We keep getting asked by grid contractors for a drone that fits bird diverters, so a lineman doesn't have to go up. I want a multirotor that hangs itself from the conductor, stops its rotors, rolls along and clips diverters onto that same conductor with an arm under its belly. Lines are dead and earthed, and we only fly in dry weather. It must hang on conductors from 10 to 25 mm. The first diverters are clip-on discs, 148 mm across, for 10 mm conductors. Customers will bring other tools, so give the arm six axes and an ISO 9409-1-31.5-4-M5 flange that takes 5 kg, tool included.

Pilots can hold it within 300 mm to either side of the line, no better. Once hung it should crawl at 5 m a minute and climb a 7 degree slope, and a dead battery must not let it drop or roll away. If one motor quits in the air it still has to come down under control. I need eight minutes of flying per charge, from 44.4 V packs because that's what our chargers take. Two people lift it, so 50 kg at most ready to fly. With the propellers off it has to stand in the van in a space 1.4 m long, 1.0 m wide and 1.8 m high.

We build these to order, about five a year, one customer at a time. Aim for 35,000 euros in parts and work for each. We're a sheet-metal and machining shop with a nylon powder printer. We can't cut carbon plate here, and there's no money for moulds or castings.

**Design reasoning**

**What the line asks of the craft**

I budget 42 kg at take-off with a 1 kg tool, which is 412 N. A 5 kg tool makes it 46 kg, or 451 N. Three cases size most of it: flying, hanging from two points, and holding 5 kg at the arm's full reach. Fitting a diverter is slow and flying time is short, so the craft works hanging, with the rotors stopped.

**Eight rotors on four booms**

Four single rotors would be cheaper, but losing one loses the craft. Eight on separate booms at a 690 mm radius would stand 528 mm apart, and their 660 mm propellers would overlap. I put two motors back to back on each of four pods. Each rotor hovers at 52 N. Full thrust is estimated at 1.8 times the weight, so with one motor dead the others can still carry the craft.

The van sets the boom angle. Booms at 45 degrees would make the body 1.07 m wide over the motors. At 35 degrees to the long axis it is 0.89 m, and a 471 mm gap opens between the propeller discs on each long side. The arm comes up through that gap.

The booms are 41.3 x 2 mm 6061 tube. At full thrust a pod pulls 185 N, 430 mm outside the last clamp: 80 N m over 2,311 mm³ is 34 MPa. Hover should draw about 200 A. Two 22 Ah packs used to 80 percent give 35 Ah, or 10.6 minutes. One pack would give under 7, even with the craft 6 kg lighter.

**Catching a conductor with a 300 mm error**

The catch is a U between two upright horns, 90 mm wide at the top. That is far too narrow for the pilot, so two arms leaning out at 35 degrees make a V above it, open 440 mm to either side. They end 1.60 m above ground, within the van's height. A guide rod over each propeller pair keeps the conductor off the blades on the inner half of the disc.

The conductor has to slide down the V's inner side, so the leads pass round the horns' outer edge, between the lattice plates and along the tube's outer side. The eye plates and camera plates carry it over their blocks on 16 degree ramps. Square ends on the eye plates would stand 4.5 mm above the tube and stop a 10 mm conductor. Each horn rises to a peak where it meets the arm, since a flat top would leave 8 mm for the conductor to rest on.

A gripper that closes on the line would need power or a latch to stay shut. I use fixed hooks on a turning yoke. The conductor lies in the U, the yoke turns 90 degrees and the hooks pass over it through a 74 mm high mouth. The craft then sinks until the conductor sits in the arches, under two wheels. To come out, it must rise about 18 mm first. The weight runs through wheels, hook plates, yoke and the turn actuator's output bearing into four posts that tie the decks together. No gear teeth carry it.

**Rolling, and staying put**

Each wheel has a 24 mm throat and a worm gear motor of 0.5 N m at 80 rpm, which is 6 m a minute. On a 25 mm conductor the contact radius is 13.8 mm, so the pair pushes 72 N. With a 5 kg tool aboard, a 7 degree slope asks 55 N, leaving 17 N for rolling resistance. A spur gearbox would roll back without power; a self-locking worm holds.

The wheels stand only 164 mm apart. The V arms therefore fold at a knee and lay an idle pulley on the conductor 620 mm out on each side, pulled down by a self-locking linear actuator.

**An arm that hangs low and reaches high**

The conductor is 670 mm above the shoulder. Links of 440 and 380 mm, with 144 mm of wrist, reach 964 mm to the flange. Fitting happens 430 mm from the middle, 800 mm from the shoulder. A bought industrial arm for 5 kg typically weighs about 20 kg and would take the craft past 50, so we build one of about 7 kg.

| Axis | Needed, N m | Rated, N m |
|---|---|---|
| J1, on a 7 degree slope | 7 | 40 |
| J2: 49 N x 0.964 m, plus 14 for the links | 61 | 64 |
| J3: 49 N x 0.524 m, plus 5 | 31 | 38 |
| J4: 49 N x 0.144 m, plus 0.5 | 7.6 | 9.5 |
| J5: 49 N x 0.086 m | 4.2 | 7 |
| J6: 5 kg with its centre 50 mm off axis | 2.5 | 2.5 |

J1 to J3 share one module: a frameless motor, a size 20 strain wave reducer at 160 to 1 and a four-point output bearing. J2's motor is 6 mm longer. J2 and J3 have 0.6 N m brakes, 96 N m at the reducer's output.

The elbow's module sits at the shoulder and drives the joint by rope. At the elbow, its bought parts and gear housing alone, 0.86 kg, would add 3.7 N m to J2 and pass its rating. The rope runs on a 38 mm radius: 38 N m is 1,000 N in a 5 kN rope.

The price decides the wrist. Three more strain wave modules would be costly and heavy. J4 and J6 use smart servos, J4 through a 4 to 1 aramid tendon, and only J5 is a complete actuator with a brake.

**Made from sheet, tube and powder**

Carbon plate is ruled out, and five a year pays for no mould. Loaded plates are laser-cut 7075: lower deck, tray, leg brackets, hooks and lattice arms. Bearing seats are bored afterwards. The middle and top decks are 3 mm phenolic laminate, half as dense as aluminium and cut on the router. Booms, beams and links are sawn tube, drilled in jigs. Where a bolt crosses a thin box tube, a sleeve or a solid spigot keeps the walls from collapsing. Joint housings are turned, so the bores that must line up are cut in few settings. The tool frame, covers and sheave carriers are printed PA12, which takes tapping screws.

**Wiring that can be unplugged**

Motor leads run inside the booms to two plugs at the end, one for each motor, so a pod comes off with its lug screws, its two locating screws and those plugs. The packs feed two copper bus bars, with fused converters for 24, 12 and 5 V. One loom hangs in a loop round J1 to a hub at the shoulder. A stop button opens the arm and perch supply and disables the rotors.

**Putting it together**

The lower deck comes first, then booms in their clamps, the middle deck and the top deck with the turn actuator. Next come the tray, the manipulator, the legs and the pods. Each hook is built round its wheel on the bench, and the finished yoke goes on whole. Batteries and propellers are last. The tool's front plate unscrews to reach the flange bolts.

**Check against the brief**

- Conductors 10 to 25 mm: met; the arch is 28 mm wide.
- Diverter on the same conductor: met on reach, 800 mm needed and 1,030 available to the clip's seat. The push to snap it on is to be tested.
- ISO flange: met for its bolts, dowel, 20 mm bore and 40 mm rim. A wider rim would keep out tools that centre on it.
- 5 kg with the tool: met only while the load's centre is within 30 mm of the flange's face and 50 mm of its axis. J2 then needs 63 of 64 N m and J4 9.4 of 9.5; a tool whose centre lies further out must be lighter, which the buyer has yet to accept. J2, J4 and J6 pass by 2 percent or less, the first two on estimated weights, so their torques must be measured before release and a weak drive replaced. J2's load is above the reducer's 52 N m life rating and within its 64 average limit; what life that leaves must be worked out.
- The same load at full reach along a level line, while hanging: met by calculation. The craft tips about the wheel on that side, and the pulley takes (63 - 451 x 0.082) / 0.538 = 48 N. The actuator's rated 300 N at a 76 mm lever gives 53 N there. If the craft weighs only 40 kg the pulley takes 51, so weighed masses must set the reach. On a 7 degree slope it is missed: the centre of mass, about 400 mm below the line, shifts another 49 mm downhill and the pulley would take about 90 N. There the arm has to stay bent. Full reach would need an actuator of 90 x 0.43 / 0.076 = 509 N; the buyer hasn't said if he wants it. Its control limits the reach by the slope and by which pulleys are down, as if J1 had swung downhill: at 7 degrees arm and load may put 53 x 0.538 + 451 x 0.033 = 43 N m on the shoulder, and less than 15 with that pulley up. No craft is released without this limit. Across the line the same load rolls the craft by atan(63 / (451 x 0.4)) = 19 degrees; a limit for that is still to be worked out.
- Pilot error of 300 mm: met by calculation, but missed beyond about 245 mm on the line camera's side; the catch to be tested. The V is open 440 mm to either side. The arms fall at 55 degrees, their ramps at 38 or more and the horns' tops at 33, so the conductor slides in as long as its friction stays below tan 33 = 0.65. I expect about 0.4 for dry aluminium on these edges. On the camera's side, though, the bands of two cable ties cross the tube's inner side and stand 1 mm high. A 10 mm conductor meets their edge at 37 degrees to the tube, which leaves a fall of 18 and allows a friction of only 0.33, so it can stop there. Before release, tape 0.2 mm thick must replace these ties, lapped on the outer side; it leaves a fall of 39 degrees.
- 5 m a minute: met, 6. The 7 degree slope: met by calculation, rolling resistance to be tested.
- Dead battery: met for hanging, as the hooks are fixed. On the slope each worm must hold 55 x 0.0138 / 2 = 0.38 N m; its maker has to confirm that it locks unpowered. J1, J4 and J6 have only gear friction, so the arm may swing on a slope and the wrist may sag; whether they need brakes is a question to the buyer, still open.
- One motor out, and eight minutes: to be tested; both rest on estimated thrust and current. With a 5 kg tool hover draws about 200 x (46/42)^1.5 = 229 A, for 9.2 minutes; that is 115 A a pack, so its 110 A plugs and couplers must be uprated.
- 44.4 V: met.
- 50 kg: met at an estimated 42, within 40 to 45; with a 5 kg tool, up to 49, so the first craft must be weighed with one.
- Van: met, 1.23 x 0.89 x 1.60 m.
- 35,000 euros: not costed; parts and shop hours must be priced before release. The shared joint module, servo wrist, stock sheet and tube, and the absence of moulds serve it.

Other trade-offs: the hanging wheels can't roll past a fitted diverter, so the craft has to move away from each one and lift the trailing pulley over it. The pulleys have no keeper under the line, and one that jumps off no longer steadies the craft, so a keeper that opens to let the pulley on and off must be added. The guide rods leave the outer half of each disc bare. A conductor there could break the blades, so the autopilot stops the climb at a height that the pilot sets below the line, unless both lidars see the conductor within the V's 440 mm; how well they see a 10 mm one is to be tested. No craft is released without this stop. Stowed, the wrist can lift only 25 degrees until the elbow has opened by 25.

design.py (build123d, millimetres) builds the pieces and their assembly, and ends with product, the parts list, where each made piece names the folder of its shop programs. Its other words: bodies: what moves as one, the first standing still; joins: how the copies of a body hold; joints: a tree, each at 0 in the pose drawn; loops: pins that close a linkage; couples: gears, screws, belts and cables; cables: drawn only; order: each copy with the way it comes from, and how far; show: about six seconds of the product at work; yearly: how many are made in a year; spec: the ratings, loads, sizes and flows of such a product; drives: what moves each axis; tools: tool points with their payload; balances: it walks, flies, swims or balances. Part 1 of 6:

FILE: design.py
"""Perching power-line multirotor: eight rotors, two perch arms with pulleys, and an underslung six-axis arm."""

import math
from collections import defaultdict

from build123d import *


# Stock and holes
CARBON = 3
THIN, SHEET, PLATE, THICK, SLAB = 0.91, 3.04, 4.76, 6.35, 7.94
TUBE_WALL, TUBE_PLAY = 1.6, 0.1
PITCH = {2.5: 0.45, 3: 0.5, 4: 0.7, 5: 0.8, 6: 1.0, 8: 1.25}
CLEAR = {2.5: 2.9, 3: 3.4, 4: 4.5, 5: 5.5, 6: 6.6}
CORE = {2.5: 2.05, 3: 2.5, 4: 3.3, 5: 4.2, 6: 5.0}
SLEEVE_WALL, SLEEVE_HOLE = 1.2, 8  # sleeves round the bolts that cross a box tube
LEAD_IN, MILLED_LEAD_IN, EDGE_BREAK = 0.3, 0.5, 0.4
SINK_D, SMALL_SINK_D = 6.72, 5.6  # ISO 10642 M3 and M2.5
WASHER_T = 1.2  # ISO 7093 M5
TIE_W, TIE_T, TIE_HEAD = 2.5, 1, (4.6, 3.6, 4.8)  # cable ties

# Body
DECK_L, DECK_W = 430, 332
FLOOR_Z, LOWER_DECK_T, BOOM_BAY, UPPER_BAY = 707, 2.28, 52, 46
LOWER_DECK_Z = FLOOR_Z - LOWER_DECK_T
MIDDLE_DECK_Z = FLOOR_Z + BOOM_BAY
SHELF_Z = MIDDLE_DECK_Z + CARBON
TOP_DECK_Z = SHELF_Z + UPPER_BAY
ROOF_Z = TOP_DECK_Z + CARBON
EAR_R, EAR_W, EAR_SLOT = 286, 64, 2.6
POST_D, TRAY_POST_D, SPACER_D = 7.938, 9.525, 6.35
SIDE_POST, TIE_POST = (90, 156), (50, 40)
LEAD_HOLE, LEAD_HOLE_D = (-100, 126), 25
LOOM_HOLE, LOOM_HOLE_D = (0, 92), 40
PERCH_HOLE = (72, 72)
DECK_WINDOW, DECK_WINDOW_X = (70, 90), 135
HATCH, HATCH_X, HATCH_BOLT = (116, 108), 122, (32, 49.5)  # over the perch board
LIDAR_NOTCH = (84, 60)
WALL_W, WALL_H, WALL_DEPTH, WALL_FOOT_W, WALL_BEND_R = 69, 51.5, 22, 56, 1
WALL_X, WALL_Y = (-26, 44, 114), 164
BOX, BOX_SCREWS = (56, 17, 38), [(-20, 10.5), (20, 10.5)]  # converters and radios
BUS_BAR, BUS_Y, BUS_SCREW, BUS_LEADS, BUS_LEAD_D = (104, 18), 16, 45, (-33, -22, -11, 0, 11, 22, 33), 6.5
FUSE, FUSE_Y, FUSE_SCREW = (60, 20, 16), -48, 24
CHOPPER, CHOPPER_X, CHOPPER_SCREW = (56, 40, 22), 124, 22
INSULATOR_D, INSULATOR_H, INSULATOR_THREAD = 12, 18, 6.5
AUTOPILOT, AUTOPILOT_FEET, DAMPER_D, DAMPER_H = (84, 44, 24), (34, 16), 8, 8
COMPUTER, COMPUTER_X, COMPUTER_FEET = (80, 90, 34), -110, (32, 37)
PERCH_BOARD, PERCH_BOARD_X, PERCH_BOARD_HOLES, BOARD_T, BOARD_LIFT = (84, 92), 110, (37, 41), 1.6, 10
SUPPLY_PORT, BUS_PORT, TURN_PORT, MOTOR_PORTS = (-36, 27), (-36, 0), (-36, -24), (21, 39)  # on the perch board
STOP_BUTTON, STOP_BUTTON_D, STOP_BUTTON_L = (120, 110), 16, 28

# Booms, pods and rotors
BOOM_ANGLE, DIHEDRAL = 35, 3
BOOM_D, BOOM_WALL = 41.275, 2
BOOM_ROOT_R, BOOM_TAIL, POD_AT = 195, 68, 496
CLAMP_PITCH, CLAMP_W, CLAMP_T, CLAMP_BOLT, CLAMP_GAP, CLAMP_SQUEEZE = 60, 62, 10, 26, 1, 0.04
POD_D, POD_H, POD_NOSE, POD_VENT, POD_VENT_X = 86, 54, 46, (14, 5), 26
POD_ROOM, POD_SEAT, POD_WIRE_D = 77, 80, 25
SOCKET_D, SOCKET_END, SOCKET_FLOOR, SOCKET_BORE, SOCKET_PEG = 47.5, 102, 57, 41.35, 63
LUG_W, LUG_H, LUG_SCREWS_AT, LUG_SCREW_Y, LUG_SPOT_D, SOCKET_SLIT, POD_BLEND = 62, 13, (75, 81, 92, 98), 27, 5, (36, 2.6), 8.5
POD_NECK = [(0, 20), (-47, 20), (-56, 25), (-65, 25), (-70, LUG_W / 2), (-SOCKET_END, LUG_W / 2)]
BOOM_L = BOOM_TAIL + POD_AT - SOCKET_FLOOR
LAMP, LAMP_STEM = (36, 18, 2), 12
MOTOR_D, MOTOR_H, MOTOR_NECK, MOTOR_PCD, MOTOR_WIRE_D = 92, 30, 44, 35, 10
ESC, ESC_Y, ESC_SCREW = (44, 15, 34), 24, 16
ROTOR_COUPLER, ROTOR_COUPLER_AT = (44, 10, 21), (-150, 5.5)  # in the boom's end
PROP_HUB_D, PROP_HUB_H, PROP_SCREW, PROP_WASHER_D = 40, 10, 10, 34
# radius, chord, thickness, twist, sweep
BLADE = [(18, 25, 7, 1, 0), (32, 28, 6, 4, 0), (52, 38, 5, 12, 1), (85, 58, 4.6, 19, 4), (125, 63, 4.2, 17, 5),
         (185, 54, 3.4, 12, 4), (250, 39, 2.6, 9, 2), (305, 24, 1.8, 7, 1), (330, 9, 1.2, 6, 3)]
PROP_ANGLES = [(130, 130), (60, 50), (155, 165), (40, 40)]  # upper and lower

# Legs and guide rods
LEG_D, LEG_WALL, LEG_L, LEG_SPLAY, LEG_TOP_R = 31.75, 1.3, 700, 17, 297
FOOT_D, FOOT_H, FOOT_R = 32.5, 19, 9
FOOT_PLUG_L = 20
LEG_TOP_Z = FOOT_R + (LEG_L + FOOT_H - FOOT_R) * math.cos(math.radians(LEG_SPLAY)) + (FOOT_D / 2 - FOOT_R) * math.sin(math.radians(LEG_SPLAY))
BRACKET_GAP, BRACKET_IN, LEG_PLATE_T = 46, 272, 2.28
BRACKET_OUTLINE = [(BRACKET_IN, 816), (BRACKET_IN, 690), (290, 629), (336, 642), (322, 694), (320, 815), (330, 836), (318, 868), (286, 866), (264, 845)]
LEG_CLAMPS, LEG_CLAMP_W, LEG_CLAMP_BOLT, LEG_CLAMP_SLIT = (10, 48), 47, 19, 3
ANCHOR_FROM, ANCHOR_T, ANCHOR_NOTCH, ANCHOR_DECK_SCREW, ANCHOR_SIDE_SCREW = 263, 9.53, (32, 14), (269, 14), (280.5, 5.2)
CORNER_BLOCK_R, CORNER_BLOCK_T, CORNER_BLOCK_BORE = 276, 20, 20
CORNER_DECK_SCREW, CORNER_SIDE_SCREW = (-5.5, 15), (4.5, 16)
ROD_D, ROD_L, ROD_RISE, ROD_ROOT = 22.225, 470, 20, (297.5, 839)
ROD_SOCKET, ROD_BOLT = (44, 30), 11
COLLAR_AT, COLLAR_L, COLLAR_D, COLLAR_RIB_D, COLLAR_RIBS = 297, 52, 36, 42, ((0, 5), (10, 12), (47, 5))

# Antennas and lidars
OUTRIGGER_D, OUTRIGGER_FROM, OUTRIGGER_L = 19.05, 164, 240
OUTRIGGER_BLOCK, OUTRIGGER_BLOCK_X, OUTRIGGER_BOLT = (44, 28), 186, 13
MAST_X, MAST_L, MAST_SEAT, MAST_FOOT_D, MAST_FOOT_L = 375, 128, 13, 25, 22
ANTENNA_D, ANTENNA_H, ANTENNA_NECK, ANTENNA_PLUG, ANTENNA_TURNS = 68, 17, 12, (9, 12), (-10, -75)
LIDAR_D, LIDAR_L, LIDAR_Y, LIDAR_UP, LIDAR_SCREW = 72, 66, 110, 33, 16
LIDAR_BRACKET_W, LIDAR_BRACKET_FOOT, LIDAR_BRACKET_H, LIDAR_FOOT_SCREW = 64, 30, 59, (23, 26)
LIDAR_BEND_R, LIDAR_LEAD_D = 4, 14

# Tray and batteries
TRAY_L, TRAY_W, TRAY_Z, TRAY_POST_R, TRAY_MIDDLE_POST, TRAY_HOLE_D = 428, 370, 548, 240, 74, 78
TRAY_TOP = TRAY_Z + SHEET
TRAY_WINDOW, TRAY_WINDOW_X = (110, 62), 125
EDGE_STRIP, EDGE_BOLT_PITCH = (14, 220), 60
BATTERY, BATTERY_X, PAD_T = (173, 250, 120), 100.5, 8
BATTERY_SOCKET, PLUG, COUPLER = (58, 92), (16, 14, 28), (50, 16, 28)
STRAP_Y, STRAP_W, STRAP_T, STRAP_SLOT = 96, 25, 1.2, 4
BATTERY_STOP, BATTERY_STOP_AT, BATTERY_STOP_SCREW = (36, 56, 26), (168, 153.5), 20
BEAM_W, BEAM_H, BEAM_FROM, BEAM_L, BEAM_Y = 25.4, 38.1, -66, 226, 52
ARM_BOLT, BEAM_END_BOLT, ARM_SPACER_L = 50, 145, 10
BEAM_Z = TRAY_Z - BEAM_H
ARM_BASE_Z = BEAM_Z - ARM_SPACER_L

# Perch yoke; outlines are (along the yoke, up), the base's (along the yoke, across it), the hook's (toward its horn, up)
TURN_D, TURN_H, TURN_FLANGE, TURN_PCD = 88, 71, 5, 68
YOKE_BASE_HALF = [(112, -44), (112, 20), (52, 44)]
YOKE_Z = ROOF_Z + SHEET + TURN_H + PLATE
WHEEL_AT, HOOK_GAP, LATTICE_GAP = (82, 140), 36, 60
HOOK_SIDE = LATTICE_GAP / 2 + SHEET
HORN_OUTLINE, HORN_SWEEP = [(-48, 0), (109, 0), (109, 166), (82, 190), (45, 166), (13, 36), (-48, 12)], 50  # its peak leads the conductor from the perch arm into the U
HOOK_TOP, HOOK_LIP, ARCH_W, ARCH_TOP, ARCH_R = 162, 110, 28, 137, 9
HOOK_OUTLINE = [(HOOK_SIDE, 0), (HOOK_SIDE, HOOK_TOP), (-52, HOOK_TOP), (-40, HOOK_LIP), (ARCH_W / 2, HOOK_LIP), (ARCH_W / 2, 36), (-ARCH_W / 2, 12), (-ARCH_W / 2, 0)]
HOOK_SCREWS, HOOK_FEET, CHEEK_SCREWS, CHEEK_TOP = (8, 80, 124), (-4, 17), (118, 150), 165
WHEEL_D, WHEEL_THROAT, WHEEL_W, WHEEL_FLOAT = 34, 24, 30, 0.3
WHEEL_BEARING, WHEEL_SEAT = (10, 19, 5), 19.02  # bearing 6800
BEARING_CAP, BEARING_CAP_T, BEARING_CAP_SCREW = (16.5, 23), 1.9, 15
MOTOR_POSTS, MOTOR_POST_L = [(67.5, 64), (96.5, 64), (52, 159)], 30
WORM_PLATE_OUTLINE = [(62, 58), (102, 58), (102, 156), (58, 165), (46, 165), (46, 154), (62, 132)]
WORM_FACE = HOOK_SIDE + PLATE + MOTOR_POST_L + SHEET
WORM_BOX, WORM_END, WORM_BOSS, WORM_CAN, WORM_CAP = (46, 32, 25), 14.5, 10, (24.4, 31), (22, 18)
WORM_SCREWS, WORM_SHAFT, SHAFT_FLAT = [(-25, -9), (-25, 9), (8, -9), (8, 9)], 14, 11
COUPLING, COUPLING_SCREWS, JOURNAL_END = (18, 43, 65), (47.5, 61), 53
KNEE_HOLE, EYE_HOLE = 6.1, 4.1

# Perch arm; outlines are (along the arm, inward), from its root or from the knee
PERCH_ROOT, PERCH_LEAN = (87, 140), 35
ROOT_TAB, ROOT_TAB_UP, ROOT_SCREW = (35, 22), 23, (11, 19)  # from the wheel's axis
KNEE, ACTUATOR_FOOT, ACTUATOR_EYE = (205, 14), (134, -17), (183, -38)
LATTICE_IN, LATTICE_OUT = 36, -5
LATTICE_OUTLINE = [(12, LATTICE_IN), (215, LATTICE_IN), (262, 22), (262, 8), (215, LATTICE_OUT), (158, LATTICE_OUT), (141, -25), (127, -25), (98, LATTICE_OUT), (31, LATTICE_OUT)]
LATTICE_FIRST, LATTICE_PITCH, LATTICE_BAYS, LATTICE_WEB = 18, 30, 10, 5
LATTICE_SPACERS = [(48, 31), (108, 31), (138, 31), (168, 31), (63, 0)]
LATTICE_SLOTS, LATTICE_SLOT = [(231, 23, -12), (231, 7, 12)], (22, 5.5)
KNEE_STOP_AT, KNEE_STOP, KNEE_NOTCH, PIN_TIGHT = 47, (6, 70), 9, 0.02
PERCH_TUBE_D, PERCH_TUBE_WALL, PERCH_TUBE_TAIL, PERCH_TUBE_L, KNEE_HUB_D = 19.05, 2.4, 15, 467, 28
TUBE_BLOCK, TUBE_BLOCK_BOLT = (30, 24), 8
EYE_BLOCK_AT, CAMERA_BLOCK_AT = 182, 297
PERCH_TIES = (110, 236)
EYE_PLATE_OUTLINE = [(163, 14), (198, 14), (230, 5), (201, -15), (188, -46), (178, -46), (163, -15)]  # with a ramp for the conductor, as on the camera plate
EYE_PLATE_WINDOW = [(171, -13), (194, -13), (183, -32)]
CAMERA_PLATE_OUTLINE = [(260, 0), (282, 17), (318, 17), (361, 5), (317, -20), (321, -60), (293, -58), (281, -20)]
CAMERA_PLATE_WINDOWS = [[(266, 0), (280, 11), (280, -13)], [(315, 13), (331, -1), (315, -16)], [(286, -17), (300, -17), (292, -38)], [(305, -17), (313, -17), (314, -40), (297, -40)]]
LINE_CAMERA, LINE_CAMERA_AT, LINE_CAMERA_SCREW = (30, 30), (307, -52), 8
PULLEY_AT, PULLEY_D, PULLEY_THROAT, PULLEY_W = (457, -57), 70, 44, 59.4
HEAD_T, HEAD_WEB, HEAD_BOSS_D = 2.28, 3.5, 10
HEAD_OUTLINE = [(406, 23), (467, 22), (462, -14), (465, -59), (454, -65), (392, -26), (389, 2)]
HEAD_SPACERS = [(410, 18), (461, 17), (398, -22)]
HEAD_CLAMPS_AT, HEAD_CLAMP_D, HEAD_CLAMP_ARM, HEAD_CLAMP_T = (414, 444), 28, 11, 9.53
HEAD_BOLTS = [(x, 0) for x in HEAD_CLAMPS_AT]
HEAD_FANS = [[(430, 21), (408, 21), (391, 2), (394, -23), (429, -20), HEAD_BOLTS[1], (430, 21)], [(430, 21), (464, 20), (460, -17), (429, -20)]]  # the nodes round each bolt
GEARMOTOR_D, GEARMOTOR_L, GEARMOTOR_SHAFT, GEARMOTOR_SCREW, GEARMOTOR_BOSS = 26, 41, 12, 9.5, 12.9

# Joint module of J1 to J3, from its output face
RATIO = 160
OUTPUT_PCD, RETAINER_PCD, MOUNT_PCD, SPLINE_PCD, CUP_PCD, BRAKE_PCD = 40, 73, 78, 62, 24, 40
RETAINER_D, RETAINER_BORE, MODULE_PILOT = 80, 61, 70.3
OUTPUT_BEARING_Z, CUP_Z, CUP_BOSS_T, SPLINE_Z, SPLINE_W, MOUNT_Z = 5, 17, 4.3, 38.3, 7.5, 48
OUTER_PINCH, INNER_PINCH = 0.1, 0.12  # by so much the output bearing's rings stand proud of their seats
MOTOR_FLANGE_Z, GENERATOR_TOP, FRONT_BEARING_Z, STATOR_Z, STATOR_L = 49, 50.5, 53, 63, 14
SHOULDER_STACK = 6  # J2's motor is so much longer
SHIELD_Z, SHIELD_SCREW_Z, SHIELD_TOP, BRAKE_L, DRIVER_LIFT = 82, 85, 89.5, 15, 6
DRIVER_D, COVER_D, COVER_BORE, COVER_FROM, COVER_TOP, COVER_ROOF = 52, 59, 55.3, 80, 110, 2
MAGNET_D, MAGNET_T, SHAFT_END = 6, 2.5, 90.5
GENERATOR_KEY, GENERATOR_KEY_Z, BRAKE_KEY, BRAKE_KEY_Z = (3, 8, 1.8), 45, (2, 6, 1.2), 93.5  # DIN 6885: width, length, depth in the shaft
DRIVER_SOCKET, MOTOR_SOCKET, BRAKE_SOCKET, BOARD_HOLE = (-18.5, 1.3), (0, -8.5), (-8.5, 17.5), 3.2
PHASE_NOTCH, PHASE_NOTCH_D, BRAKE_NOTCH, BRAKE_NOTCH_D = (0, -25), 10, (-18, 18), 6
BOOT_HOLE, BOOT_L = 15.5, 16  # the supply plug goes in through the closed cover
SCALE_RING, SCALE_Z = (52.04, 59, 6), 14
READ_HEAD_Z, READ_HEAD_ANGLE, READ_HEAD_R, READ_HEAD_W, READ_HEAD_NOSE, READ_HEAD_SCREW = 17.5, 300, 38.7, 6.4, 5.5, 14

# Manipulator
BASE_PLATE = (150, 130)
J1_Z = ARM_BASE_Z - PLATE - MOUNT_Z
J1_ANGLE, J2_ANGLE, ELBOW_FOLD, J4_ANGLE, J5_ANGLE, J6_ANGLE = 108, 4, 166, -2, -15, 5
MODULE_CLOCKS = {"J1": 90, "J2": 60, "J3": 0}  # J1's plug stands between the packs
SHOULDER_DROP, TURRET_H, TURRET_SCREW, SHOULDER_R, SHOULDER_W = 107, 25, 32, 46, 76
TURRET_SINK, DRUM_HOLE_D, DOWEL_SEAT = (7.6, 13), 12, 4.98
J2_FACE = -61  # along the shoulder's axis
UPPER_ARM, FOREARM, WRIST_LINK, HAND = 440, 380, 58, 86
UPPER_TUBE, UPPER_TUBE_FROM, UPPER_TUBE_L, ROPE_BAY = 25.4, 34, 306, 20
ROOT_BOLTS, TONGUE_BOLT, FORK_BOLTS = (52, 90), 184, (302, 328)
LINK_A = J2_FACE - PLATE
LINK_MID = LINK_A - UPPER_TUBE / 2
LINK_B = LINK_A - UPPER_TUBE - ROPE_BAY
J3_FACE = LINK_B - PLATE + OUTPUT_BEARING_Z - SHEET
ROOT_R, ROOT_END, ROOT_END_W, TONGUE_END = 44, 100, 30, 194
ROPE_D, ROPE_R, ROPE_PLANE, DRUM_D = 3, 38, -101, 84
NIPPLE_D, NIPPLE_HOLE, NIPPLE_ANGLE = 7, 7.1, 98
FORK_SLOT, FORK_SLACK, TENSION_BAR_D, TENSION_SCREW_L = (10, 5.6), 2, 16, 40  # the forks slide 7 in these slots to tighten the rope
FORK_OUTLINE = [(22, -18), (22, 18), (6, 38), (-26, 38), (-66, 15), (-158, 15), (-158, -15), (-66, -15), (-26, -38), (6, -38)]
FORK_HOLES, FORK_HOLE_D = [(-42, 0), (-64, 0), (-86, 0), (-20, 22), (-20, -22)], 13
FORK_SEAT = (24.02, 6)  # bearing 6901
SENSOR, SENSOR_SCREW = (26, 46, 10), 18
CARRIERS_AT, CARRIER_L, CARRIER_WALL, CARRIER_BOLT = (138, 254), 72, 3, 22
SHEAVE_D, SHEAVE_W, SHEAVES_OVER, SHEAVES_UNDER = 14, 6, (-28, -10, 10, 28), (-22, 22)
SHEAVE_R = ROPE_R + SHEAVE_D / 2 + 0.1
CARRIER_FEET, CARRIER_STRUT, CARRIER_WINDOW = (-33, -19, 0, 19, 33), 4.5, (28, 18)
CABLE_EYE, CABLE_EYE_BAR = [(304, 50), (299, 70), (320, 70), (341, 54), (333, 46)], 6
FORE_TUBE, FORE_TUBE_FROM, SPIGOT, SPIGOT_L, SPIGOT_BOLTS = 22.225, 30, 18.8, 36, (10, 26)
COVER_TIE, UPPER_TIE, FOREARM_TIES = 104, 204, (272, 312)
KNUCKLE_D, KNUCKLE_BORE, KNUCKLE_PCD, KNUCKLE_WINDOW = 42, 16, 30, 10
FORE_TUBE_END = FOREARM - 20
SPREADER_AT, SPREADER_LIP = 236, 1.5
SPREADER_OUTLINE, SPREADER_SHEAVES = [(-24, 5), (24, 5), (24, 21), (-10, 31), (-24, 31)], [(-16, 24), (16, 16)]  # y is down

# Wrist: J4 pitches by a tendon from a servo on the forearm, J5 yaws the crossbar, J6 rolls the tool
BOX_SERVO, BOX_SERVO_END, BOX_SERVO_HORN, HORN_PCD = (59, 34, 44), 12, (20, 2.5, 8), 12
BOX_SERVO_SCREWS = [(x, z) for x in (4, 38) for z in (-13, -37)]  # in both its sides
TENDON_D, TENDON_PLANE, CAPSTAN_R, CAPSTAN_L, PITCH_WHEEL_R, KNOT_HOLE = 2, 20, 10, 11, 40, 3.2
CAPSTAN_FLANGE, CAPSTAN_ASIDE, CAPSTAN_BORE, TENDON_HOLE, TENDON_HOLE_Z = 1, 2, (5, 9.5), 2.2, 2.2
CAPSTAN_AT, PITCH_SERVO_FACE = (142, (FORE_TUBE - BOX_SERVO[1]) / 2), TENDON_PLANE + CAPSTAN_ASIDE + CAPSTAN_L / 2
CAPSTAN_BEARING = (5, 13, 4)  # bearing 695
PEDESTAL_Z, PEDESTAL_W, PEDESTAL_SCREW = CAPSTAN_L + 0.5, 22, 7
SADDLE_BOLTS, SADDLE_SLOT = (8, 36), (5, CLEAR[4])  # the saddle slides in these slots to tighten the tendon
SADDLE_OUTLINE, SADDLE_WINDOW = [(-3, -9), (47, -9), (44, 71), (-2, 71), (-14, 12)], [(11, 14), (36, 14), (30, 60), (11, 60)]
WRIST_W, WRIST_HUB_D, WRIST_PIN_D, BUSH_D, PITCH_PCD, PITCH_WINDOWS = 48, 30, 10, 12, 22, (53, 7, 19)
SERVO_D, SERVO_L, SERVO_PROUD, SERVO_OUTPUT_D, SERVO_PCD, SERVO_OUTPUT_PCD = 44, 52, 6, 24, 36, 14  # J5
CROSSBAR_UP = BOX_SERVO[1] / 2
SHELF_UP, SHELF_SCREWS_AT = CROSSBAR_UP - SERVO_PROUD - SERVO_L, (-6, 14)
SHELF_NOTCH = (-10, TENDON_PLANE - 2.5)  # its inner corner
WRIST_CHEEK = [(-15, 15), (14, 15), (71, 9), (79, -49), (38, -49), (-15, -13)]
WRIST_CHEEK_NODES = [(16, -2), (40, -41), (44, 9), (74, -41), (69, 7)]
CROSSBAR = [(-13, -13), (76, -13), (76, 88), (46, 88), (33, 44), (33, 20), (24, 13), (-13, 13)]  # forward, and to the side
CROSSBAR_WINDOW = [(39, 11), (70, 11), (70, 31), (39, 31)]
WRIST_BOX, WRIST_BOX_AT, WRIST_BOX_SCREW, WRIST_BOX_ENTRY, WRIST_LOOM_D = (38, 26, 20), (61, 68), 14, 14, 8
FLANGE_T, FLANGE_PCD, FLANGE_UP = 10, 31.5, 15  # ISO 9409-1-31.5-4-M5
HUB_BOX, HUB_BOX_UP, HUB_BOX_SCREW = (76, 32, 38), 64, 18
LINK_BOX, LINK_BOX_AT, LINK_BOX_SCREW, LINK_TAB = (60, 24, 22), (16, -59), 16, (48, 44)
GATEWAY, GATEWAY_UP, GATEWAY_SCREW, GATEWAY_ASIDE = (74, 26, 7), 37, 29, 9
ARM_SOCKET, ARM_SOCKET_AT, ARM_SOCKET_SCREW = (20, 34, 24), (62, -16), 12

# Tool: x along the frame, y up, z forward
TOOL_L, TOOL_DEPTH, TOOL_TOP, TOOL_WALL, TOOL_PAD = 240, 55, 36, 3, 5
TOOL_ENDS, TOOL_ARCH = (-53, -122), [(-120, -36), (0, -2), (120, -62)]
TOOL_BACK_EDGE, TOOL_BAYS = -26, 9
END_WINDOWS = [[[(26, 10), (26, 22), (6, 38), (-1, 10)]], [[(-58, 8), (-58, 46), (-112, 46)], [(28, 8), (28, 46), (6, 46)]]]
END_BOLTS, CAMERA_TILT = [(-9, 27), (-44, 27)], (-6, 18)  # the camera arm turns on the first bolt and is clamped by the second
CAMERA_ARM_T = 4
CAMERA_ARM, CAMERA_ARM_WINDOW = [(41, -6), (41, 12), (0, 35), (-49, 38), (-54, 24), (-47, 7), (-20, -2)], [(28, 1), (0, 24), (-12, 14), (-12, 5)]
FRONT_WINDOWS = [[(19, 15), (37, 26), (110, 26), (110, -32)], [(-110, 26), (-43, 26), (-19, 15), (-110, -16)], [(-14, 27), (14, 27), (0, 14)]]
FRONT_SLOT, FRONT_SLOT_Y = (38, 3), 4
FRONT_SCREWS = [*[(x, 31.5) for x in (-78, -26, 26, 78)], (-115.5, -24), (115.5, -48)]
BOSS_D, BOSS_L, TAPPING_PILOT = 7, 12, 2.2
HOLDER = [(-40, 34), (118, 34), (118, 22), (23, 22), (23, -42), (-3, -42), (-10, -72), (-10, -92), (-20, -92), (-46, -30)]
HOLDER_WINDOW = [(-34, -18), (-8, -18), (-19, -56)]
HOLDER_FACE = [(-74, 34), (-2, 34), (-2, -28), (-13, -88), (-23, -88), (-66, -19), (-74, 12)]
HOLDER_SLOTS, HOLDER_SLOT_W = [[(-52, -18), (-31, -56)], [(-14, -24), (-19, -56)]], 5
PAD_BRACE = [(-12, -47), (70, -82), (70, -96), (-12, -61)]
SCREW_LINE, GUIDE_LINE = (-26, 35), (-4, 18)
WEB_X, WEB_T, JAW_X, JAW_L, JAW_GUIDE_L, JAW_TRAVEL, GUIDE = 17, 6, 24, 28, 42, 50, (8, 100)
GRIP_X, GRIP_W, GRIP_Y, GRIP_T, GRIP_LEDGE = -10, 16, -84, 16, (22, 20, 5)
GRID_PAD, GRID_PITCH = (52, 40), 6
CAN, CAN_R, CAN_WALL = (42, 34, 44), 6, 1.2
CAN_SPIGOT_L = 6
JAW_MOUNT_T, JAW_MOUNT_HOLE, JAW_MOUNT_SCREW = 3, 30, 24
JAW_MOTOR_X = TOOL_L / 2 + JAW_MOUNT_T
WRIST_CAMERA, WRIST_CAMERA_AT, WRIST_CAMERA_SCREW = (32, 28, 30), (-107, 41, 8), 8
DISC_D, DISC_T, DISC_RINGS, DISC_RIB, DISC_HANG = 148, 4, (14, 38, 63), 5, 54
REFLECTOR_D, REFLECTOR_R = 24, 56
DISC_TILT, DISC_TURN, CLIP_L = 77, -32, 18
CLIP_SEAT, CLIP_SEAT_D, CLIP_NOSE, CLIP_SLIT, CLIP_MOUTH = 34, 9.8, 48, (15, 8.4), 14  # the seat stands clear ahead of the tool

# Turned pieces: rows of (diameter, from, to), outside and inside
WHEEL_SHOULDERS = (WHEEL_BEARING[2] + WHEEL_FLOAT - HOOK_SIDE - THICK, HOOK_SIDE + PLATE - WHEEL_BEARING[2] - WHEEL_FLOAT)
HANGING_WHEEL = [(9.98, -HOOK_SIDE - THICK, WHEEL_SHOULDERS[0]), (12, WHEEL_SHOULDERS[0], -WHEEL_W / 2), (WHEEL_D, -WHEEL_W / 2, WHEEL_W / 2),
                 (12, WHEEL_W / 2, WHEEL_SHOULDERS[1]), (9.98, WHEEL_SHOULDERS[1], JOURNAL_END)], []
WHEEL_GROOVE = [(WHEEL_D + 1, -13), (WHEEL_THROAT, -2), (WHEEL_THROAT, 2), (WHEEL_D + 1, 13)]
KNEE_HUB = [(KNEE_HUB_D, 0.2 - LATTICE_GAP / 2, LATTICE_GAP / 2 - 0.2)], [(KNEE_HOLE, 0.2 - LATTICE_GAP / 2, LATTICE_GAP / 2 - 0.2)]
PULLEY = [(PULLEY_D, -PULLEY_W / 2, PULLEY_W / 2)], [(8.1, -PULLEY_W / 2, PULLEY_W / 2)]
PULLEY_GROOVE, THROAT_R = [(PULLEY_D + 1, -27), (PULLEY_THROAT, -2), (PULLEY_THROAT, 2), (PULLEY_D + 1, 27)], 3
HOUSING_FACE, WAIST_D = OUTPUT_BEARING_Z + OUTER_PINCH, 69
GEAR_HOUSING = [(RETAINER_D, HOUSING_FACE, 14), (WAIST_D, 14, 21), (86, 21, MOUNT_Z)], [(66, HOUSING_FACE, 13), (61.5, 13, 26), (55, 26, SPLINE_Z), (70, SPLINE_Z, MOUNT_Z)]
OUTPUT_FLANGE = [(54, 0, 5), (50, 5, 13 - INNER_PINCH)], [(16, 0, 13 - INNER_PINCH)]
CUP_SEAT = [(15.97, 9, 13), (53.5, 13, SCALE_Z), (52, SCALE_Z, 16.5), (32, 16.5, CUP_Z), (15.97, CUP_Z, 20)], []
MOTOR_HOUSING, SHOULDER_MOTOR_HOUSING = (
    ([(69.96, 45.8, MOTOR_FLANGE_Z), (55, MOTOR_FLANGE_Z, end)],
     [(52, 45.8, 46.6), (23, 46.6, 51.5), (18.5, 51.5, FRONT_BEARING_Z), (21, FRONT_BEARING_Z, 58), (48, 58, STATOR_Z), (50.05, STATOR_Z, end)]) for end in (88, 88 + SHOULDER_STACK))
BEARING_SHIELD = [(50, SHIELD_Z, 88), (55, 88, SHIELD_TOP)], [(16.02, SHIELD_Z, 87), (13, 87, SHIELD_TOP)]
TURRET = [(80, -TURRET_H, -11), (52, -11, 0), (15.97, 0, 3)], [(28, -TURRET_H, -6), (10, -6, 3)]
ROPE_OFFSET = J3_FACE - ROPE_PLANE
DRIVE_DRUM = [(DRUM_D, ROPE_OFFSET - 5, ROPE_OFFSET - 1.6), (2 * ROPE_R - ROPE_D, ROPE_OFFSET - 1.6, ROPE_OFFSET + 1.55), (DRUM_D, ROPE_OFFSET + 1.55, ROPE_OFFSET + 5),
              (54, ROPE_OFFSET + 5, 0), (15.97, 0, 3)], [(49, ROPE_OFFSET - 5, -5)]
ELBOW_DRUM = [(12, LINK_B - 6, LINK_B), (15, LINK_B, ROPE_PLANE - 5), (DRUM_D, ROPE_PLANE - 5, ROPE_PLANE - 1.55), (2 * ROPE_R - ROPE_D, ROPE_PLANE - 1.55, ROPE_PLANE + 1.6),
              (DRUM_D, ROPE_PLANE + 1.6, ROPE_PLANE + 5), (KNUCKLE_D, ROPE_PLANE + 5, LINK_MID - SPIGOT / 2), (15.96, LINK_MID - SPIGOT / 2, LINK_A), (12, LINK_A, LINK_A + 6)], []
TENSION_BAR = [(FORK_HOLE_D - 0.3, LINK_B - 6, LINK_B + 0.1), (TENSION_BAR_D, LINK_B + 0.1, LINK_A - 0.1), (FORK_HOLE_D - 0.3, LINK_A - 0.1, LINK_A + 6)], []
CAPSTAN = [(24, 0, CAPSTAN_FLANGE), (2 * CAPSTAN_R - TENDON_D, CAPSTAN_FLANGE, CAPSTAN_L - CAPSTAN_FLANGE), (24, CAPSTAN_L - CAPSTAN_FLANGE, CAPSTAN_L),
           (CAPSTAN_BEARING[0] - 0.02, CAPSTAN_L, PEDESTAL_Z + CAPSTAN_BEARING[2])], []
WRIST_BUSH_FACE, WRIST_OUTSIDE = SPIGOT / 2 + 1.2, WRIST_W / 2 + SHEET
PITCH_WHEEL = [(WRIST_HUB_D, WRIST_BUSH_FACE, TENDON_PLANE - 2.2), (2 * PITCH_WHEEL_R + 3, TENDON_PLANE - 2.2, TENDON_PLANE - 1.1), (2 * PITCH_WHEEL_R - TENDON_D, TENDON_PLANE - 1.1, TENDON_PLANE + 1.05),
               (2 * PITCH_WHEEL_R + 3, TENDON_PLANE + 1.05, TENDON_PLANE + 2.2), (WRIST_HUB_D, TENDON_PLANE + 2.2, WRIST_W / 2)], [(WRIST_PIN_D + 0.02, WRIST_BUSH_FACE, WRIST_W / 2)]
WRIST_SLEEVE = [(14, WRIST_BUSH_FACE, WRIST_W / 2)], [(WRIST_PIN_D + 0.1, WRIST_BUSH_FACE, WRIST_W / 2)]
WRIST_PIN = [(WRIST_PIN_D - 0.02, -WRIST_OUTSIDE, WRIST_OUTSIDE), (15, WRIST_OUTSIDE, WRIST_OUTSIDE + 2)], []
TOOL_FLANGE = [(39.98, -FLANGE_T, 0)], [(20, -6, 0)]
LEAD_SCREW = [(6.3, WEB_X - 0.3, 23.3), (8, 23.3, 106), (6.3, 106, 109), (13, 109, 119.5)], [(6.03, 110.5, 119.5)]
LEAD_SET_X = 114.5

UP = (Align.CENTER, Align.CENTER, Align.MIN)
DOWN = (Align.CENTER, Align.CENTER, Align.MAX)
X, Y, Z = Vector(1, 0, 0), Vector(0, 1, 0), Vector(0, 0, 1)
FLIP = Rot(180, 0, 0)
CORNER_ANGLES = (BOOM_ANGLE, 180 - BOOM_ANGLE, 180 + BOOM_ANGLE, -BOOM_ANGLE)


# ---------------------------------------------------------------- patterns and features

def turned_by(point, angle):
    c, s = math.cos(math.radians(angle)), math.sin(math.radians(angle))
    return (point[0] * c - point[1] * s, point[0] * s + point[1] * c)


def bolt_circle(pcd, count, start=0):
    return [turned_by((pcd / 2, 0), start + 360 * k / count) for k in range(count)]


def four(x, y):
    return [(x, y), (-x, y), (-x, -y), (x, -y)]


def opposite(x, y):
    return [(x, y), (-x, -y)]


def shifted(points, dx, dy=0):
    return [(x + dx, y + dy) for x, y in points]


def at_booms(r, across):
    """Points on both sides of each boom, r from the middle of the body."""
    return [turned_by((r, side), angle) for angle in CORNER_ANGLES for side in sorted({-across, across})]


def facing(origin, normal, x=None):
    return Location(Plane(origin, x_dir=x, z_dir=normal))


def outline(points, radius):
    """A polygon with rounded corners."""
    area = sum(a[0] * b[1] - b[0] * a[1] for a, b in zip(points, [*points[1:], points[0]]))
    with BuildSketch() as sketch:
        Polygon(*(points if area > 0 else points[::-1]), align=None)
        if radius:
            fillet(sketch.vertices(), radius)
    return sketch.sketch


def truss_window(nodes, web):
    """The opening between three nodes of a lattice."""
    sides = [math.dist(nodes[k - 2], nodes[k - 1]) for k in range(3)]
    centre = sum((Vector(node) * side for node, side in zip(nodes, sides)), Vector()) / sum(sides)
    half = sum(sides) / 2
    inradius = math.sqrt(math.prod(half - side for side in sides) / half)
    return outline([tuple(centre + (Vector(node) - centre) * (1 - web / 2 / inradius))[:2] for node in nodes], 1.6)


def struts(nodes, width):
    """Round-ended bars from node to node."""
    with BuildSketch() as sketch:
        for a, b in zip(nodes, nodes[1:]):
            SlotCenterPoint((Vector(a) + Vector(b)) / 2, b, width)
    return sketch.sketch


def step_line(rows, sense):
    """(radius, z) along a stepped shaft (sense 1) or bore (-1), with a lead-in on each edge that an end of the piece looks onto."""
    points, sizes = [], [sense * row[0] for row in rows]
    for k, (d, low, high) in enumerate(rows):
        r = d / 2
        points += [(r - sense * LEAD_IN, low), (r, low + LEAD_IN)] if all(s < sizes[k] for s in sizes[:k]) else [(r, low)]
        points += [(r, high - LEAD_IN), (r - sense * LEAD_IN, high)] if all(s < sizes[k] for s in sizes[k + 1:]) else [(r, high)]
    return points


def turned_lines(outside, inside):
    """The outer and the inner line of a turned piece, both with z rising."""
    low, high = outside[0][1], outside[-1][2]
    if not inside:
        return step_line(outside, 1), [(0, low), (0, high)]
    bore = step_line(inside, -1)
    if inside[0][1] > low:
        bore = [(0, low), (0, inside[0][1]), (inside[0][0] / 2, inside[0][1]), *bore[2:]]
    if inside[-1][2] < high:
        bore = [*bore[:-2], (inside[-1][0] / 2, inside[-1][2]), (0, inside[-1][2]), (0, high)]
    return step_line(outside, 1), bore


def half_section(outside, inside=()):
    outer, inner = turned_lines(outside, inside)
    return Plane.XZ * outline([*outer, *inner[::-1]], 0)


def holes(points, d, depth=None, face=Location()):
    """Holes into a face; without a depth they go right through."""
    with Locations(*[face * Pos(*point) for point in points]):
        Cylinder(d / 2, depth or 400, align=DOWN if depth else Align.CENTER, mode=Mode.SUBTRACT)


def tapped(points, size, depth, face):
    """Blind tapped holes; the core hole runs two pitches deeper."""
    holes(points, size, depth, face)
    holes(points, CORE[size], depth + 2 * PITCH[size], face)


def countersunk(points, face, depth=None):
    with Locations(*[face * Pos(*point) for point in points]):
        CounterSinkHole(CLEAR[3] / 2, SINK_D / 2, depth, counter_sink_angle=90)


def lead_in(d, face):
    """Chamfers the mouth of a milled bore."""
    with Locations(face):
        Cone(d / 2 - MILLED_LEAD_IN, d / 2 + MILLED_LEAD_IN, 2 * MILLED_LEAD_IN, align=DOWN, mode=Mode.SUBTRACT)


def break_edges(plate):
    """Chamfers both faces of a plate that is too large for the tumbler."""
    levels = plate.edges().group_by(Axis.Z)
    chamfer(levels[0] + levels[-1], EDGE_BREAK)


def disc(d, low, high, mode=Mode.ADD):
    with Locations((0, 0, low)):
        Cylinder(d / 2, high - low, align=UP, mode=mode)


def bent_angle(leg_x, leg_y, thickness, radius):
    """The section of a sheet bent square, its outer corner at the origin."""
    with BuildSketch() as sketch:
        Polygon((0, 0), (leg_x, 0), (leg_x, thickness), (thickness, thickness), (thickness, leg_y), (0, leg_y), align=None)
        fillet(sketch.vertices().sort_by_distance((thickness, thickness))[0], radius)
        fillet(sketch.vertices().sort_by_distance((0, 0))[0], radius + thickness)
    return sketch.sketch


CLAMP_RADII = [BOOM_ROOT_R + k * CLAMP_PITCH for k in (-1, 0, 1)]
NUT_BOLTS = [*at_booms(CLAMP_RADII[0], CLAMP_BOLT), *at_booms(CLAMP_RADII[1], CLAMP_BOLT),
             *opposite(OUTRIGGER_BLOCK_X - OUTRIGGER_BOLT, 0), *opposite(OUTRIGGER_BLOCK_X + OUTRIGGER_BOLT, 0)]
POST_BOLTS = [*at_booms(CLAMP_RADII[2], CLAMP_BOLT), *four(*TIE_POST)]
CORNER_SCREWS = at_booms(CORNER_BLOCK_R + CORNER_DECK_SCREW[0], CORNER_DECK_SCREW[1])
TRAY_POSTS = [*at_booms(TRAY_POST_R, 0), *opposite(0, TRAY_MIDDLE_POST)]
WALL_SCREWS = [turned_by((x + dx, dy - WALL_Y), turn) for turn in (0, 180) for x in WALL_X for dx, dy in BOX_SCREWS]
LEAD_HOLES = [*opposite(*LEAD_HOLE), *opposite(0, LEAD_HOLE[1])]
FUSE_SCREWS = shifted(opposite(FUSE_SCREW, 0), 0, FUSE_Y)
CHOPPER_SCREWS = shifted(opposite(CHOPPER_SCREW, 0), CHOPPER_X)
ANCHOR_SCREWS = at_booms(*ANCHOR_DECK_SCREW)
HATCH_BOLTS = shifted(four(*HATCH_BOLT), HATCH_X)
EDGE_STRIPS = opposite((TRAY_L - EDGE_STRIP[0]) / 2, 0)
EDGE_STRIP_HOLES = [(0, (k - 1.5) * EDGE_BOLT_PITCH) for k in range(4)]
EDGE_BOLTS = [p for strip in EDGE_STRIPS for p in shifted(EDGE_STRIP_HOLES, *strip)]
LIDAR_FEET = four(LIDAR_FOOT_SCREW[1], LIDAR_Y - LIDAR_FOOT_SCREW[0])
COMPUTER_SCREWS = shifted(four(*COMPUTER_FEET), COMPUTER_X)
BOARD_SCREWS = shifted(four(*PERCH_BOARD_HOLES), PERCH_BOARD_X)
STOP_BLOCK_SCREWS = [p for side in (-1, 1) for p in four(BATTERY_STOP_AT[0], BATTERY_STOP_AT[1] + side * BATTERY_STOP_SCREW)]
LEG_BOLTS = shifted([turned_by((s, side * LEG_CLAMP_BOLT), LEG_SPLAY - 90) for s in LEG_CLAMPS for side in (-1, 1)], LEG_TOP_R, LEG_TOP_Z)
ROD_BOLTS = shifted([turned_by(p, ROD_RISE) for p in opposite(ROD_BOLT, 0)], *ROD_ROOT)
BRACKET_SCREWS = shifted(opposite(0, CORNER_SIDE_SCREW[1]), CORNER_BLOCK_R + CORNER_SIDE_SCREW[0], SHELF_Z + UPPER_BAY / 2)
ANCHOR_HOLES = shifted([ANCHOR_SIDE_SCREW], 0, FLOOR_Z)
BEAM_HOLES = [*opposite(ARM_BOLT, 0), (BEAM_END_BOLT, 0)]
ARM_BOLTS, BEAM_END_BOLTS = four(ARM_BOLT, BEAM_Y), shifted(opposite(0, BEAM_Y), BEAM_END_BOLT)
LUG_SCREWS = [p for x in LUG_SCREWS_AT for p in shifted(opposite(0, LUG_SCREW_Y), -x)]
HOOKS_AT = [WHEEL_AT[0] + side * (HOOK_GAP + THICK) / 2 for side in (-1, 1)]
HORN_SCREWS = [(x, y) for x in HOOKS_AT for y in HOOK_SCREWS]
YOKE_FEET = [p for x in HOOKS_AT for foot in HOOK_FEET for p in opposite(x, -foot)]
BEARING_CAP_SCREWS = shifted(opposite(0, BEARING_CAP_SCREW), *WHEEL_AT)
ROOT_SCREWS = shifted(opposite(ROOT_SCREW[0], 0), WHEEL_AT[0], WHEEL_AT[1] + ROOT_SCREW[1])
WORM_HOLES = shifted([turned_by(p, 90) for p in WORM_SCREWS], *WHEEL_AT)
ARM_ON_YOKE = Pos(*PERCH_ROOT) * Rot(0, 0, 90 - PERCH_LEAN)
SHOULDER_PLANE = J2_FACE + MOUNT_Z
MOUNT_HOLES = bolt_circle(MOUNT_PCD, 6, 30)
MOUNT_SCREWS = {name: [turned_by(p, clock) for p in MOUNT_HOLES] for name, clock in MODULE_CLOCKS.items()}
TURRET_SCREWS = shifted(opposite(TURRET_SCREW, 0), 0, -SHOULDER_PLANE - SLAB / 2)
SHOULDER_BOX_SCREWS = [*shifted(opposite(HUB_BOX_SCREW, 0), 0, HUB_BOX_UP), *shifted(opposite(LINK_BOX_SCREW, 0), *LINK_BOX_AT)]


# ---------------------------------------------------------------- body

def deck_outline():
    """A rectangle with an ear for each boom; the ears are slotted for the leg plates."""
    with BuildSketch() as sketch:
        Rectangle(DECK_L, DECK_W)
        with Locations(*[Rot(0, 0, angle) * Pos(EAR_R - 50, 0) for angle in CORNER_ANGLES]):
            Rectangle(100, EAR_W)
        fillet(sketch.vertices(), 2)
        with Locations(*[Rot(0, 0, angle) * Pos(BRACKET_IN + 18, side * (BRACKET_GAP + LEG_PLATE_T) / 2) for angle in CORNER_ANGLES for side in (-1, 1)]):
            SlotOverall(40, EAR_SLOT, mode=Mode.SUBTRACT)
    return sketch.sketch


def make_lower_deck():
    with BuildPart() as deck:
        extrude(deck_outline(), LOWER_DECK_T)
        break_edges(deck)
        holes([*NUT_BOLTS, *POST_BOLTS, *four(BUS_SCREW, BUS_Y)], CLEAR[4])
        holes([*TRAY_POSTS, *ANCHOR_SCREWS], CLEAR[5])
        holes([*WALL_SCREWS, *FUSE_SCREWS, *CHOPPER_SCREWS], CLEAR[3])
        holes(LEAD_HOLES, LEAD_HOLE_D)
    return deck.part


def make_middle_deck():
    with BuildPart() as deck:
        extrude(deck_outline(), CARBON)
        holes([*NUT_BOLTS, *POST_BOLTS, *four(*SIDE_POST), *CORNER_SCREWS], CLEAR[4])
        holes([*four(*AUTOPILOT_FEET), *COMPUTER_SCREWS, *BOARD_SCREWS], CLEAR[3])
        holes(opposite(*LOOM_HOLE), LOOM_HOLE_D)
    return deck.part

def make_top_deck():
    with BuildPart() as deck:
        with BuildSketch():
            add(deck_outline())
            with Locations(*opposite(0, LIDAR_Y + LIDAR_NOTCH[1] / 2 - 1)):
                RectangleRounded(*LIDAR_NOTCH, 5, mode=Mode.SUBTRACT)
            with Locations(*opposite(DECK_WINDOW_X, 0)):
                RectangleRounded(*DECK_WINDOW, 12, mode=Mode.SUBTRACT)
        extrude(amount=CARBON)
        holes([*POST_BOLTS, *four(*SIDE_POST), *CORNER_SCREWS, *LIDAR_FEET], CLEAR[4])
        holes(bolt_circle(TURN_PCD, 4), CLEAR[5])
        holes(four(*PERCH_HOLE), LEAD_HOLE_D)
        holes([STOP_BUTTON], STOP_BUTTON_D + 0.2)
        holes(BOARD_SCREWS[1:3], 8)  # for a driver to the perch board
        holes(HATCH_BOLTS, CLEAR[3])
    return deck.part


def make_hatch():
    """Bedded in silicone, it keeps the rain off the perch board."""
    with BuildPart() as hatch:
        with BuildSketch():
            RectangleRounded(*HATCH, 8)
        extrude(amount=THIN)
        holes(four(*HATCH_BOLT), CLEAR[3])
    return hatch.part


def clamp_half(centre):
    """Half of a tube clamp, standing on z = 0; the tube runs along x."""
    with BuildPart() as clamp:
        Box(CLAMP_T, CLAMP_W, centre - CLAMP_GAP / 2, align=UP)
        with Locations(Pos(0, 0, centre) * Rot(0, 90 - DIHEDRAL, 0)):
            Hole((BOOM_D - CLAMP_SQUEEZE) / 2)
        holes(opposite(0, CLAMP_BOLT), CLEAR[4])
    return clamp.part


def clamp_centre(place):
    return BOOM_BAY / 2 + place * CLAMP_PITCH * math.tan(math.radians(DIHEDRAL))


def boom_clamp(place):
    return clamp_half(clamp_centre(place))


def make_low_boom_clamp():
    return boom_clamp(-1)


def make_middle_boom_clamp():
    return boom_clamp(0)


def make_tall_boom_clamp():
    return boom_clamp(1)


def post(d, length, screw, depth):
    """A round post, tapped at both ends."""
    with BuildPart() as part:
        revolve(half_section([(d, 0, length)]), Axis.Z)
        tapped([(0, 0)], screw, depth, Pos(0, 0, length))
        tapped([(0, 0)], screw, depth, FLIP)
    return part.part


def make_deck_post():
    return post(POST_D, UPPER_BAY, 4, 10)


def make_tray_post():
    return post(TRAY_POST_D, LOWER_DECK_Z - TRAY_TOP, 5, 12)


def make_antenna_mast():
    return post(POST_D, MAST_L, 4, 12)


def make_red_spacer():
    return post(SPACER_D, LATTICE_GAP, 3, 9)


def make_cross_post():
    """Ties the lattice plates at their root, and is the pulley's axle."""
    return post(POST_D, LATTICE_GAP, 4, 11)


def make_motor_post():
    return post(SPACER_D, MOTOR_POST_L, 3, 9)


def make_tie_sleeve():
    with BuildPart() as sleeve:
        Cylinder(POST_D / 2, BOOM_BAY, align=UP)
        Hole(POST_D / 2 - TUBE_WALL)
    return sleeve.part


def make_side_wall():
    """A face with two returns and a foot; the unit behind it stands on the foot."""
    outer = WALL_BEND_R + THIN
    with BuildPart() as wall:
        with BuildSketch(Plane.XY.offset(outer)):
            with Locations((-WALL_W / 2, 0)):
                add(bent_angle(WALL_W / 2, WALL_DEPTH, THIN, WALL_BEND_R))
            mirror(about=Plane.YZ)
        extrude(amount=WALL_H - outer, dir=Z)
        extrude(Plane.YZ * bent_angle(WALL_DEPTH, WALL_H, THIN, WALL_BEND_R), WALL_FOOT_W / 2, both=True)
        holes(BOX_SCREWS, CLEAR[3])
    return wall.part


def make_bus_bar():
    with BuildPart() as bar:
        with BuildSketch():
            RectangleRounded(*BUS_BAR, 4)
        extrude(amount=SHEET)
        holes(opposite(BUS_SCREW, 0), CLEAR[4])
        holes([(x, 0) for x in BUS_LEADS], BUS_LEAD_D)  # the leads are soldered in
    return bar.part


def round_tube(d, wall, length, cross_holes=()):
    """A tube along x with holes along z: (place, diameter)."""
    with BuildPart() as tube:
        with BuildSketch(Plane.YZ):
            Circle(d / 2)
            Circle(d / 2 - wall, mode=Mode.SUBTRACT)
        extrude(amount=length)
        for place, size in cross_holes:
            holes([(place, 0)], size)
    return tube.part


def tube_block(length, width, height, bore, bolt, screw):
    """A block between two plates; the tube runs along x, and two bolts pin it along z."""
    with BuildPart() as block:
        Box(length, width, height)
        with Locations(Rot(0, 90, 0)):
            Hole(bore / 2)
        for end in (X, -X):
            lead_in(bore, facing(end * length / 2, end))
        holes(opposite(bolt, 0), CLEAR[screw])
    return block.part


def make_outrigger():
    places = (OUTRIGGER_BLOCK_X - OUTRIGGER_BOLT, OUTRIGGER_BLOCK_X + OUTRIGGER_BOLT, MAST_X)
    return round_tube(OUTRIGGER_D, TUBE_WALL, OUTRIGGER_L, [(x - OUTRIGGER_FROM, CLEAR[4]) for x in places])


def make_outrigger_block():
    return tube_block(*OUTRIGGER_BLOCK, BOOM_BAY, OUTRIGGER_D + TUBE_PLAY, OUTRIGGER_BOLT, 4)


def make_mast_foot():
    with BuildPart() as foot:
        Cylinder(MAST_FOOT_D / 2, MAST_FOOT_L, rotation=(0, 90, 0))
        disc(POST_D + 6, -MAST_SEAT, MAST_SEAT + 14)
        disc(POST_D + 0.3, MAST_SEAT, MAST_SEAT + 14, Mode.SUBTRACT)
        holes([(0, 0)], OUTRIGGER_D + 0.3, face=Rot(0, 90, 0))
        holes([(0, 0)], CLEAR[4])
    return foot.part


def make_lidar_bracket():
    """The foot runs along x and the back along y."""
    with BuildPart() as bracket:
        extrude(bent_angle(LIDAR_BRACKET_FOOT, LIDAR_BRACKET_H, SHEET, LIDAR_BEND_R), LIDAR_BRACKET_W / 2, both=True)
        holes(shifted(opposite(0, LIDAR_FOOT_SCREW[1]), LIDAR_FOOT_SCREW[0]), CLEAR[4], face=Rot(90, 0, 0))
        back = facing((SHEET, LIDAR_UP, 0), X, Y)
        holes(four(LIDAR_SCREW, LIDAR_SCREW), CLEAR[3], face=back)
        holes([(0, 0)], LIDAR_LEAD_D, face=back)
    return bracket.part


# ---------------------------------------------------------------- booms, pods, legs

def make_boom():
    return round_tube(BOOM_D, BOOM_WALL, BOOM_L, [(BOOM_TAIL + POD_AT - SOCKET_PEG, CLEAR[3])])


def round_the_pod(d, z):
    return [Rot(0, 0, angle) * facing((d / 2, 0, z), X) for angle in (50, 130, 230, 310)]


def pod_outline():
    """Seen from above: drum, neck, socket and lugs."""
    with BuildSketch() as sketch:
        Circle(POD_D / 2)
        add(outline([*POD_NECK, *[(x, -y) for x, y in POD_NECK[::-1]]], 0))
        fillet([v for v in sketch.vertices() if -POD_D / 2 < v.X < 0 or round(v.X) in (POD_NECK[1][0], POD_NECK[3][0])], POD_BLEND)
    return sketch.sketch


def socket_section(width):
    with BuildSketch() as sketch:
        Circle(SOCKET_D / 2)
        Rectangle(width, LUG_H)
        fillet([v for v in sketch.vertices() if abs(v.X) < SOCKET_D / 2], POD_BLEND)
    return sketch.sketch


def socket_slit():
    with BuildSketch() as sketch:
        with Locations((SOCKET_SLIT[0] / 2 - SOCKET_SLIT[1], 0)):
            SlotOverall(SOCKET_SLIT[0] + 2 * SOCKET_SLIT[1], SOCKET_SLIT[1])
    return sketch.sketch


def make_motor_pod():
    """A ring that houses two motor controllers, with a split clamp for the boom along -x."""
    mouth = facing((-SOCKET_END, 0, 0), -X, Y)
    with BuildPart() as pod:
        extrude(pod_outline(), POD_H / 2, both=True)
        holes([(0, 0)], POD_ROOM)
        with BuildSketch(Plane(mouth)):
            Rectangle(POD_D, POD_D)
            add(socket_section(LUG_W + 1), mode=Mode.SUBTRACT)
        extrude(amount=POD_NOSE - SOCKET_END, mode=Mode.SUBTRACT)
        holes([(0, 0)], SOCKET_BORE, SOCKET_END - SOCKET_FLOOR, mouth)
        holes([(0, 0)], POD_WIRE_D, SOCKET_END, mouth)
        lead_in(SOCKET_BORE, mouth)
        holes([(0, 0)], LAMP_STEM, POD_D / 2, facing((POD_D / 2, 0, 0), X))
        extrude(Plane.XZ * Pos(-SOCKET_END, 0) * socket_slit(), LUG_W, both=True, mode=Mode.SUBTRACT)
        holes(LUG_SCREWS, 2.5)
        holes(LUG_SCREWS, CLEAR[2.5], POD_H / 2, Pos(0, 0, POD_H / 2))
        holes(LUG_SCREWS, LUG_SPOT_D, (POD_H - LUG_H) / 2, Pos(0, 0, POD_H / 2))
        holes([(-SOCKET_PEG, 0)], 3)  # two screws reach into the boom and set the rotors upright
        with BuildSketch(Plane.XZ):
            with Locations(*opposite(POD_VENT_X, 0)):
                SlotOverall(*POD_VENT, rotation=90)
        extrude(amount=POD_D / 2, both=True, mode=Mode.SUBTRACT)
        for side in (Location(), FLIP):
            holes([(0, 0)], POD_SEAT, SLAB, side * Pos(0, 0, POD_H / 2))
            lead_in(POD_SEAT, side * Pos(0, 0, POD_H / 2))
            for face in round_the_pod(POD_D, (POD_H - SLAB) / 2):
                countersunk([(0, 0)], side * face, 5)
    return pod.part


def make_motor_plate():
    d = POD_SEAT - 0.3
    with BuildPart() as plate:
        disc(d, -SLAB, 0)
        holes(shifted(opposite(ESC_SCREW, 0), 0, ESC_Y), CLEAR[3])
        holes(bolt_circle(MOTOR_PCD, 4, 45), CLEAR[4])
        holes([(0, 0)], MOTOR_WIRE_D)
        holes([*opposite(26, 0), (0, -26)], 12)  # vents
        for face in round_the_pod(d, -SLAB / 2):
            tapped([(0, 0)], 3, 9, face)
    return plate.part


def make_propeller_plate():
    with BuildPart() as plate:
        Cylinder(PROP_WASHER_D / 2, SHEET, align=UP)
        holes(opposite(PROP_SCREW, 0), CLEAR[4])
    return plate.part


def make_leg_plate():
    with BuildPart() as plate:
        extrude(outline(BRACKET_OUTLINE, 4), LEG_PLATE_T)
        holes([*LEG_BOLTS, *ROD_BOLTS], CLEAR[3])
        holes(BRACKET_SCREWS, CLEAR[4])
        holes(ANCHOR_HOLES, CLEAR[5])
    return plate.part


def make_leg_anchor():
    """Ties the leg plates to the lower deck, so that a landing's moment is spread over the body's whole height."""
    with BuildPart() as anchor:
        with BuildSketch():
            with Locations(((ANCHOR_FROM + EAR_R) / 2, 0)):
                RectangleRounded(EAR_R - ANCHOR_FROM, BRACKET_GAP, 1)
            with Locations((ANCHOR_FROM, 0)):  # room for the boom
                SlotOverall(*ANCHOR_NOTCH, mode=Mode.SUBTRACT)
        extrude(amount=ANCHOR_T)
        holes(shifted(opposite(0, ANCHOR_DECK_SCREW[1]), ANCHOR_DECK_SCREW[0]), 5)
        for side in (-1, 1):
            tapped([(0, 0)], 5, 10, facing((ANCHOR_SIDE_SCREW[0], side * BRACKET_GAP / 2, ANCHOR_SIDE_SCREW[1]), Y * side))
    return anchor.part
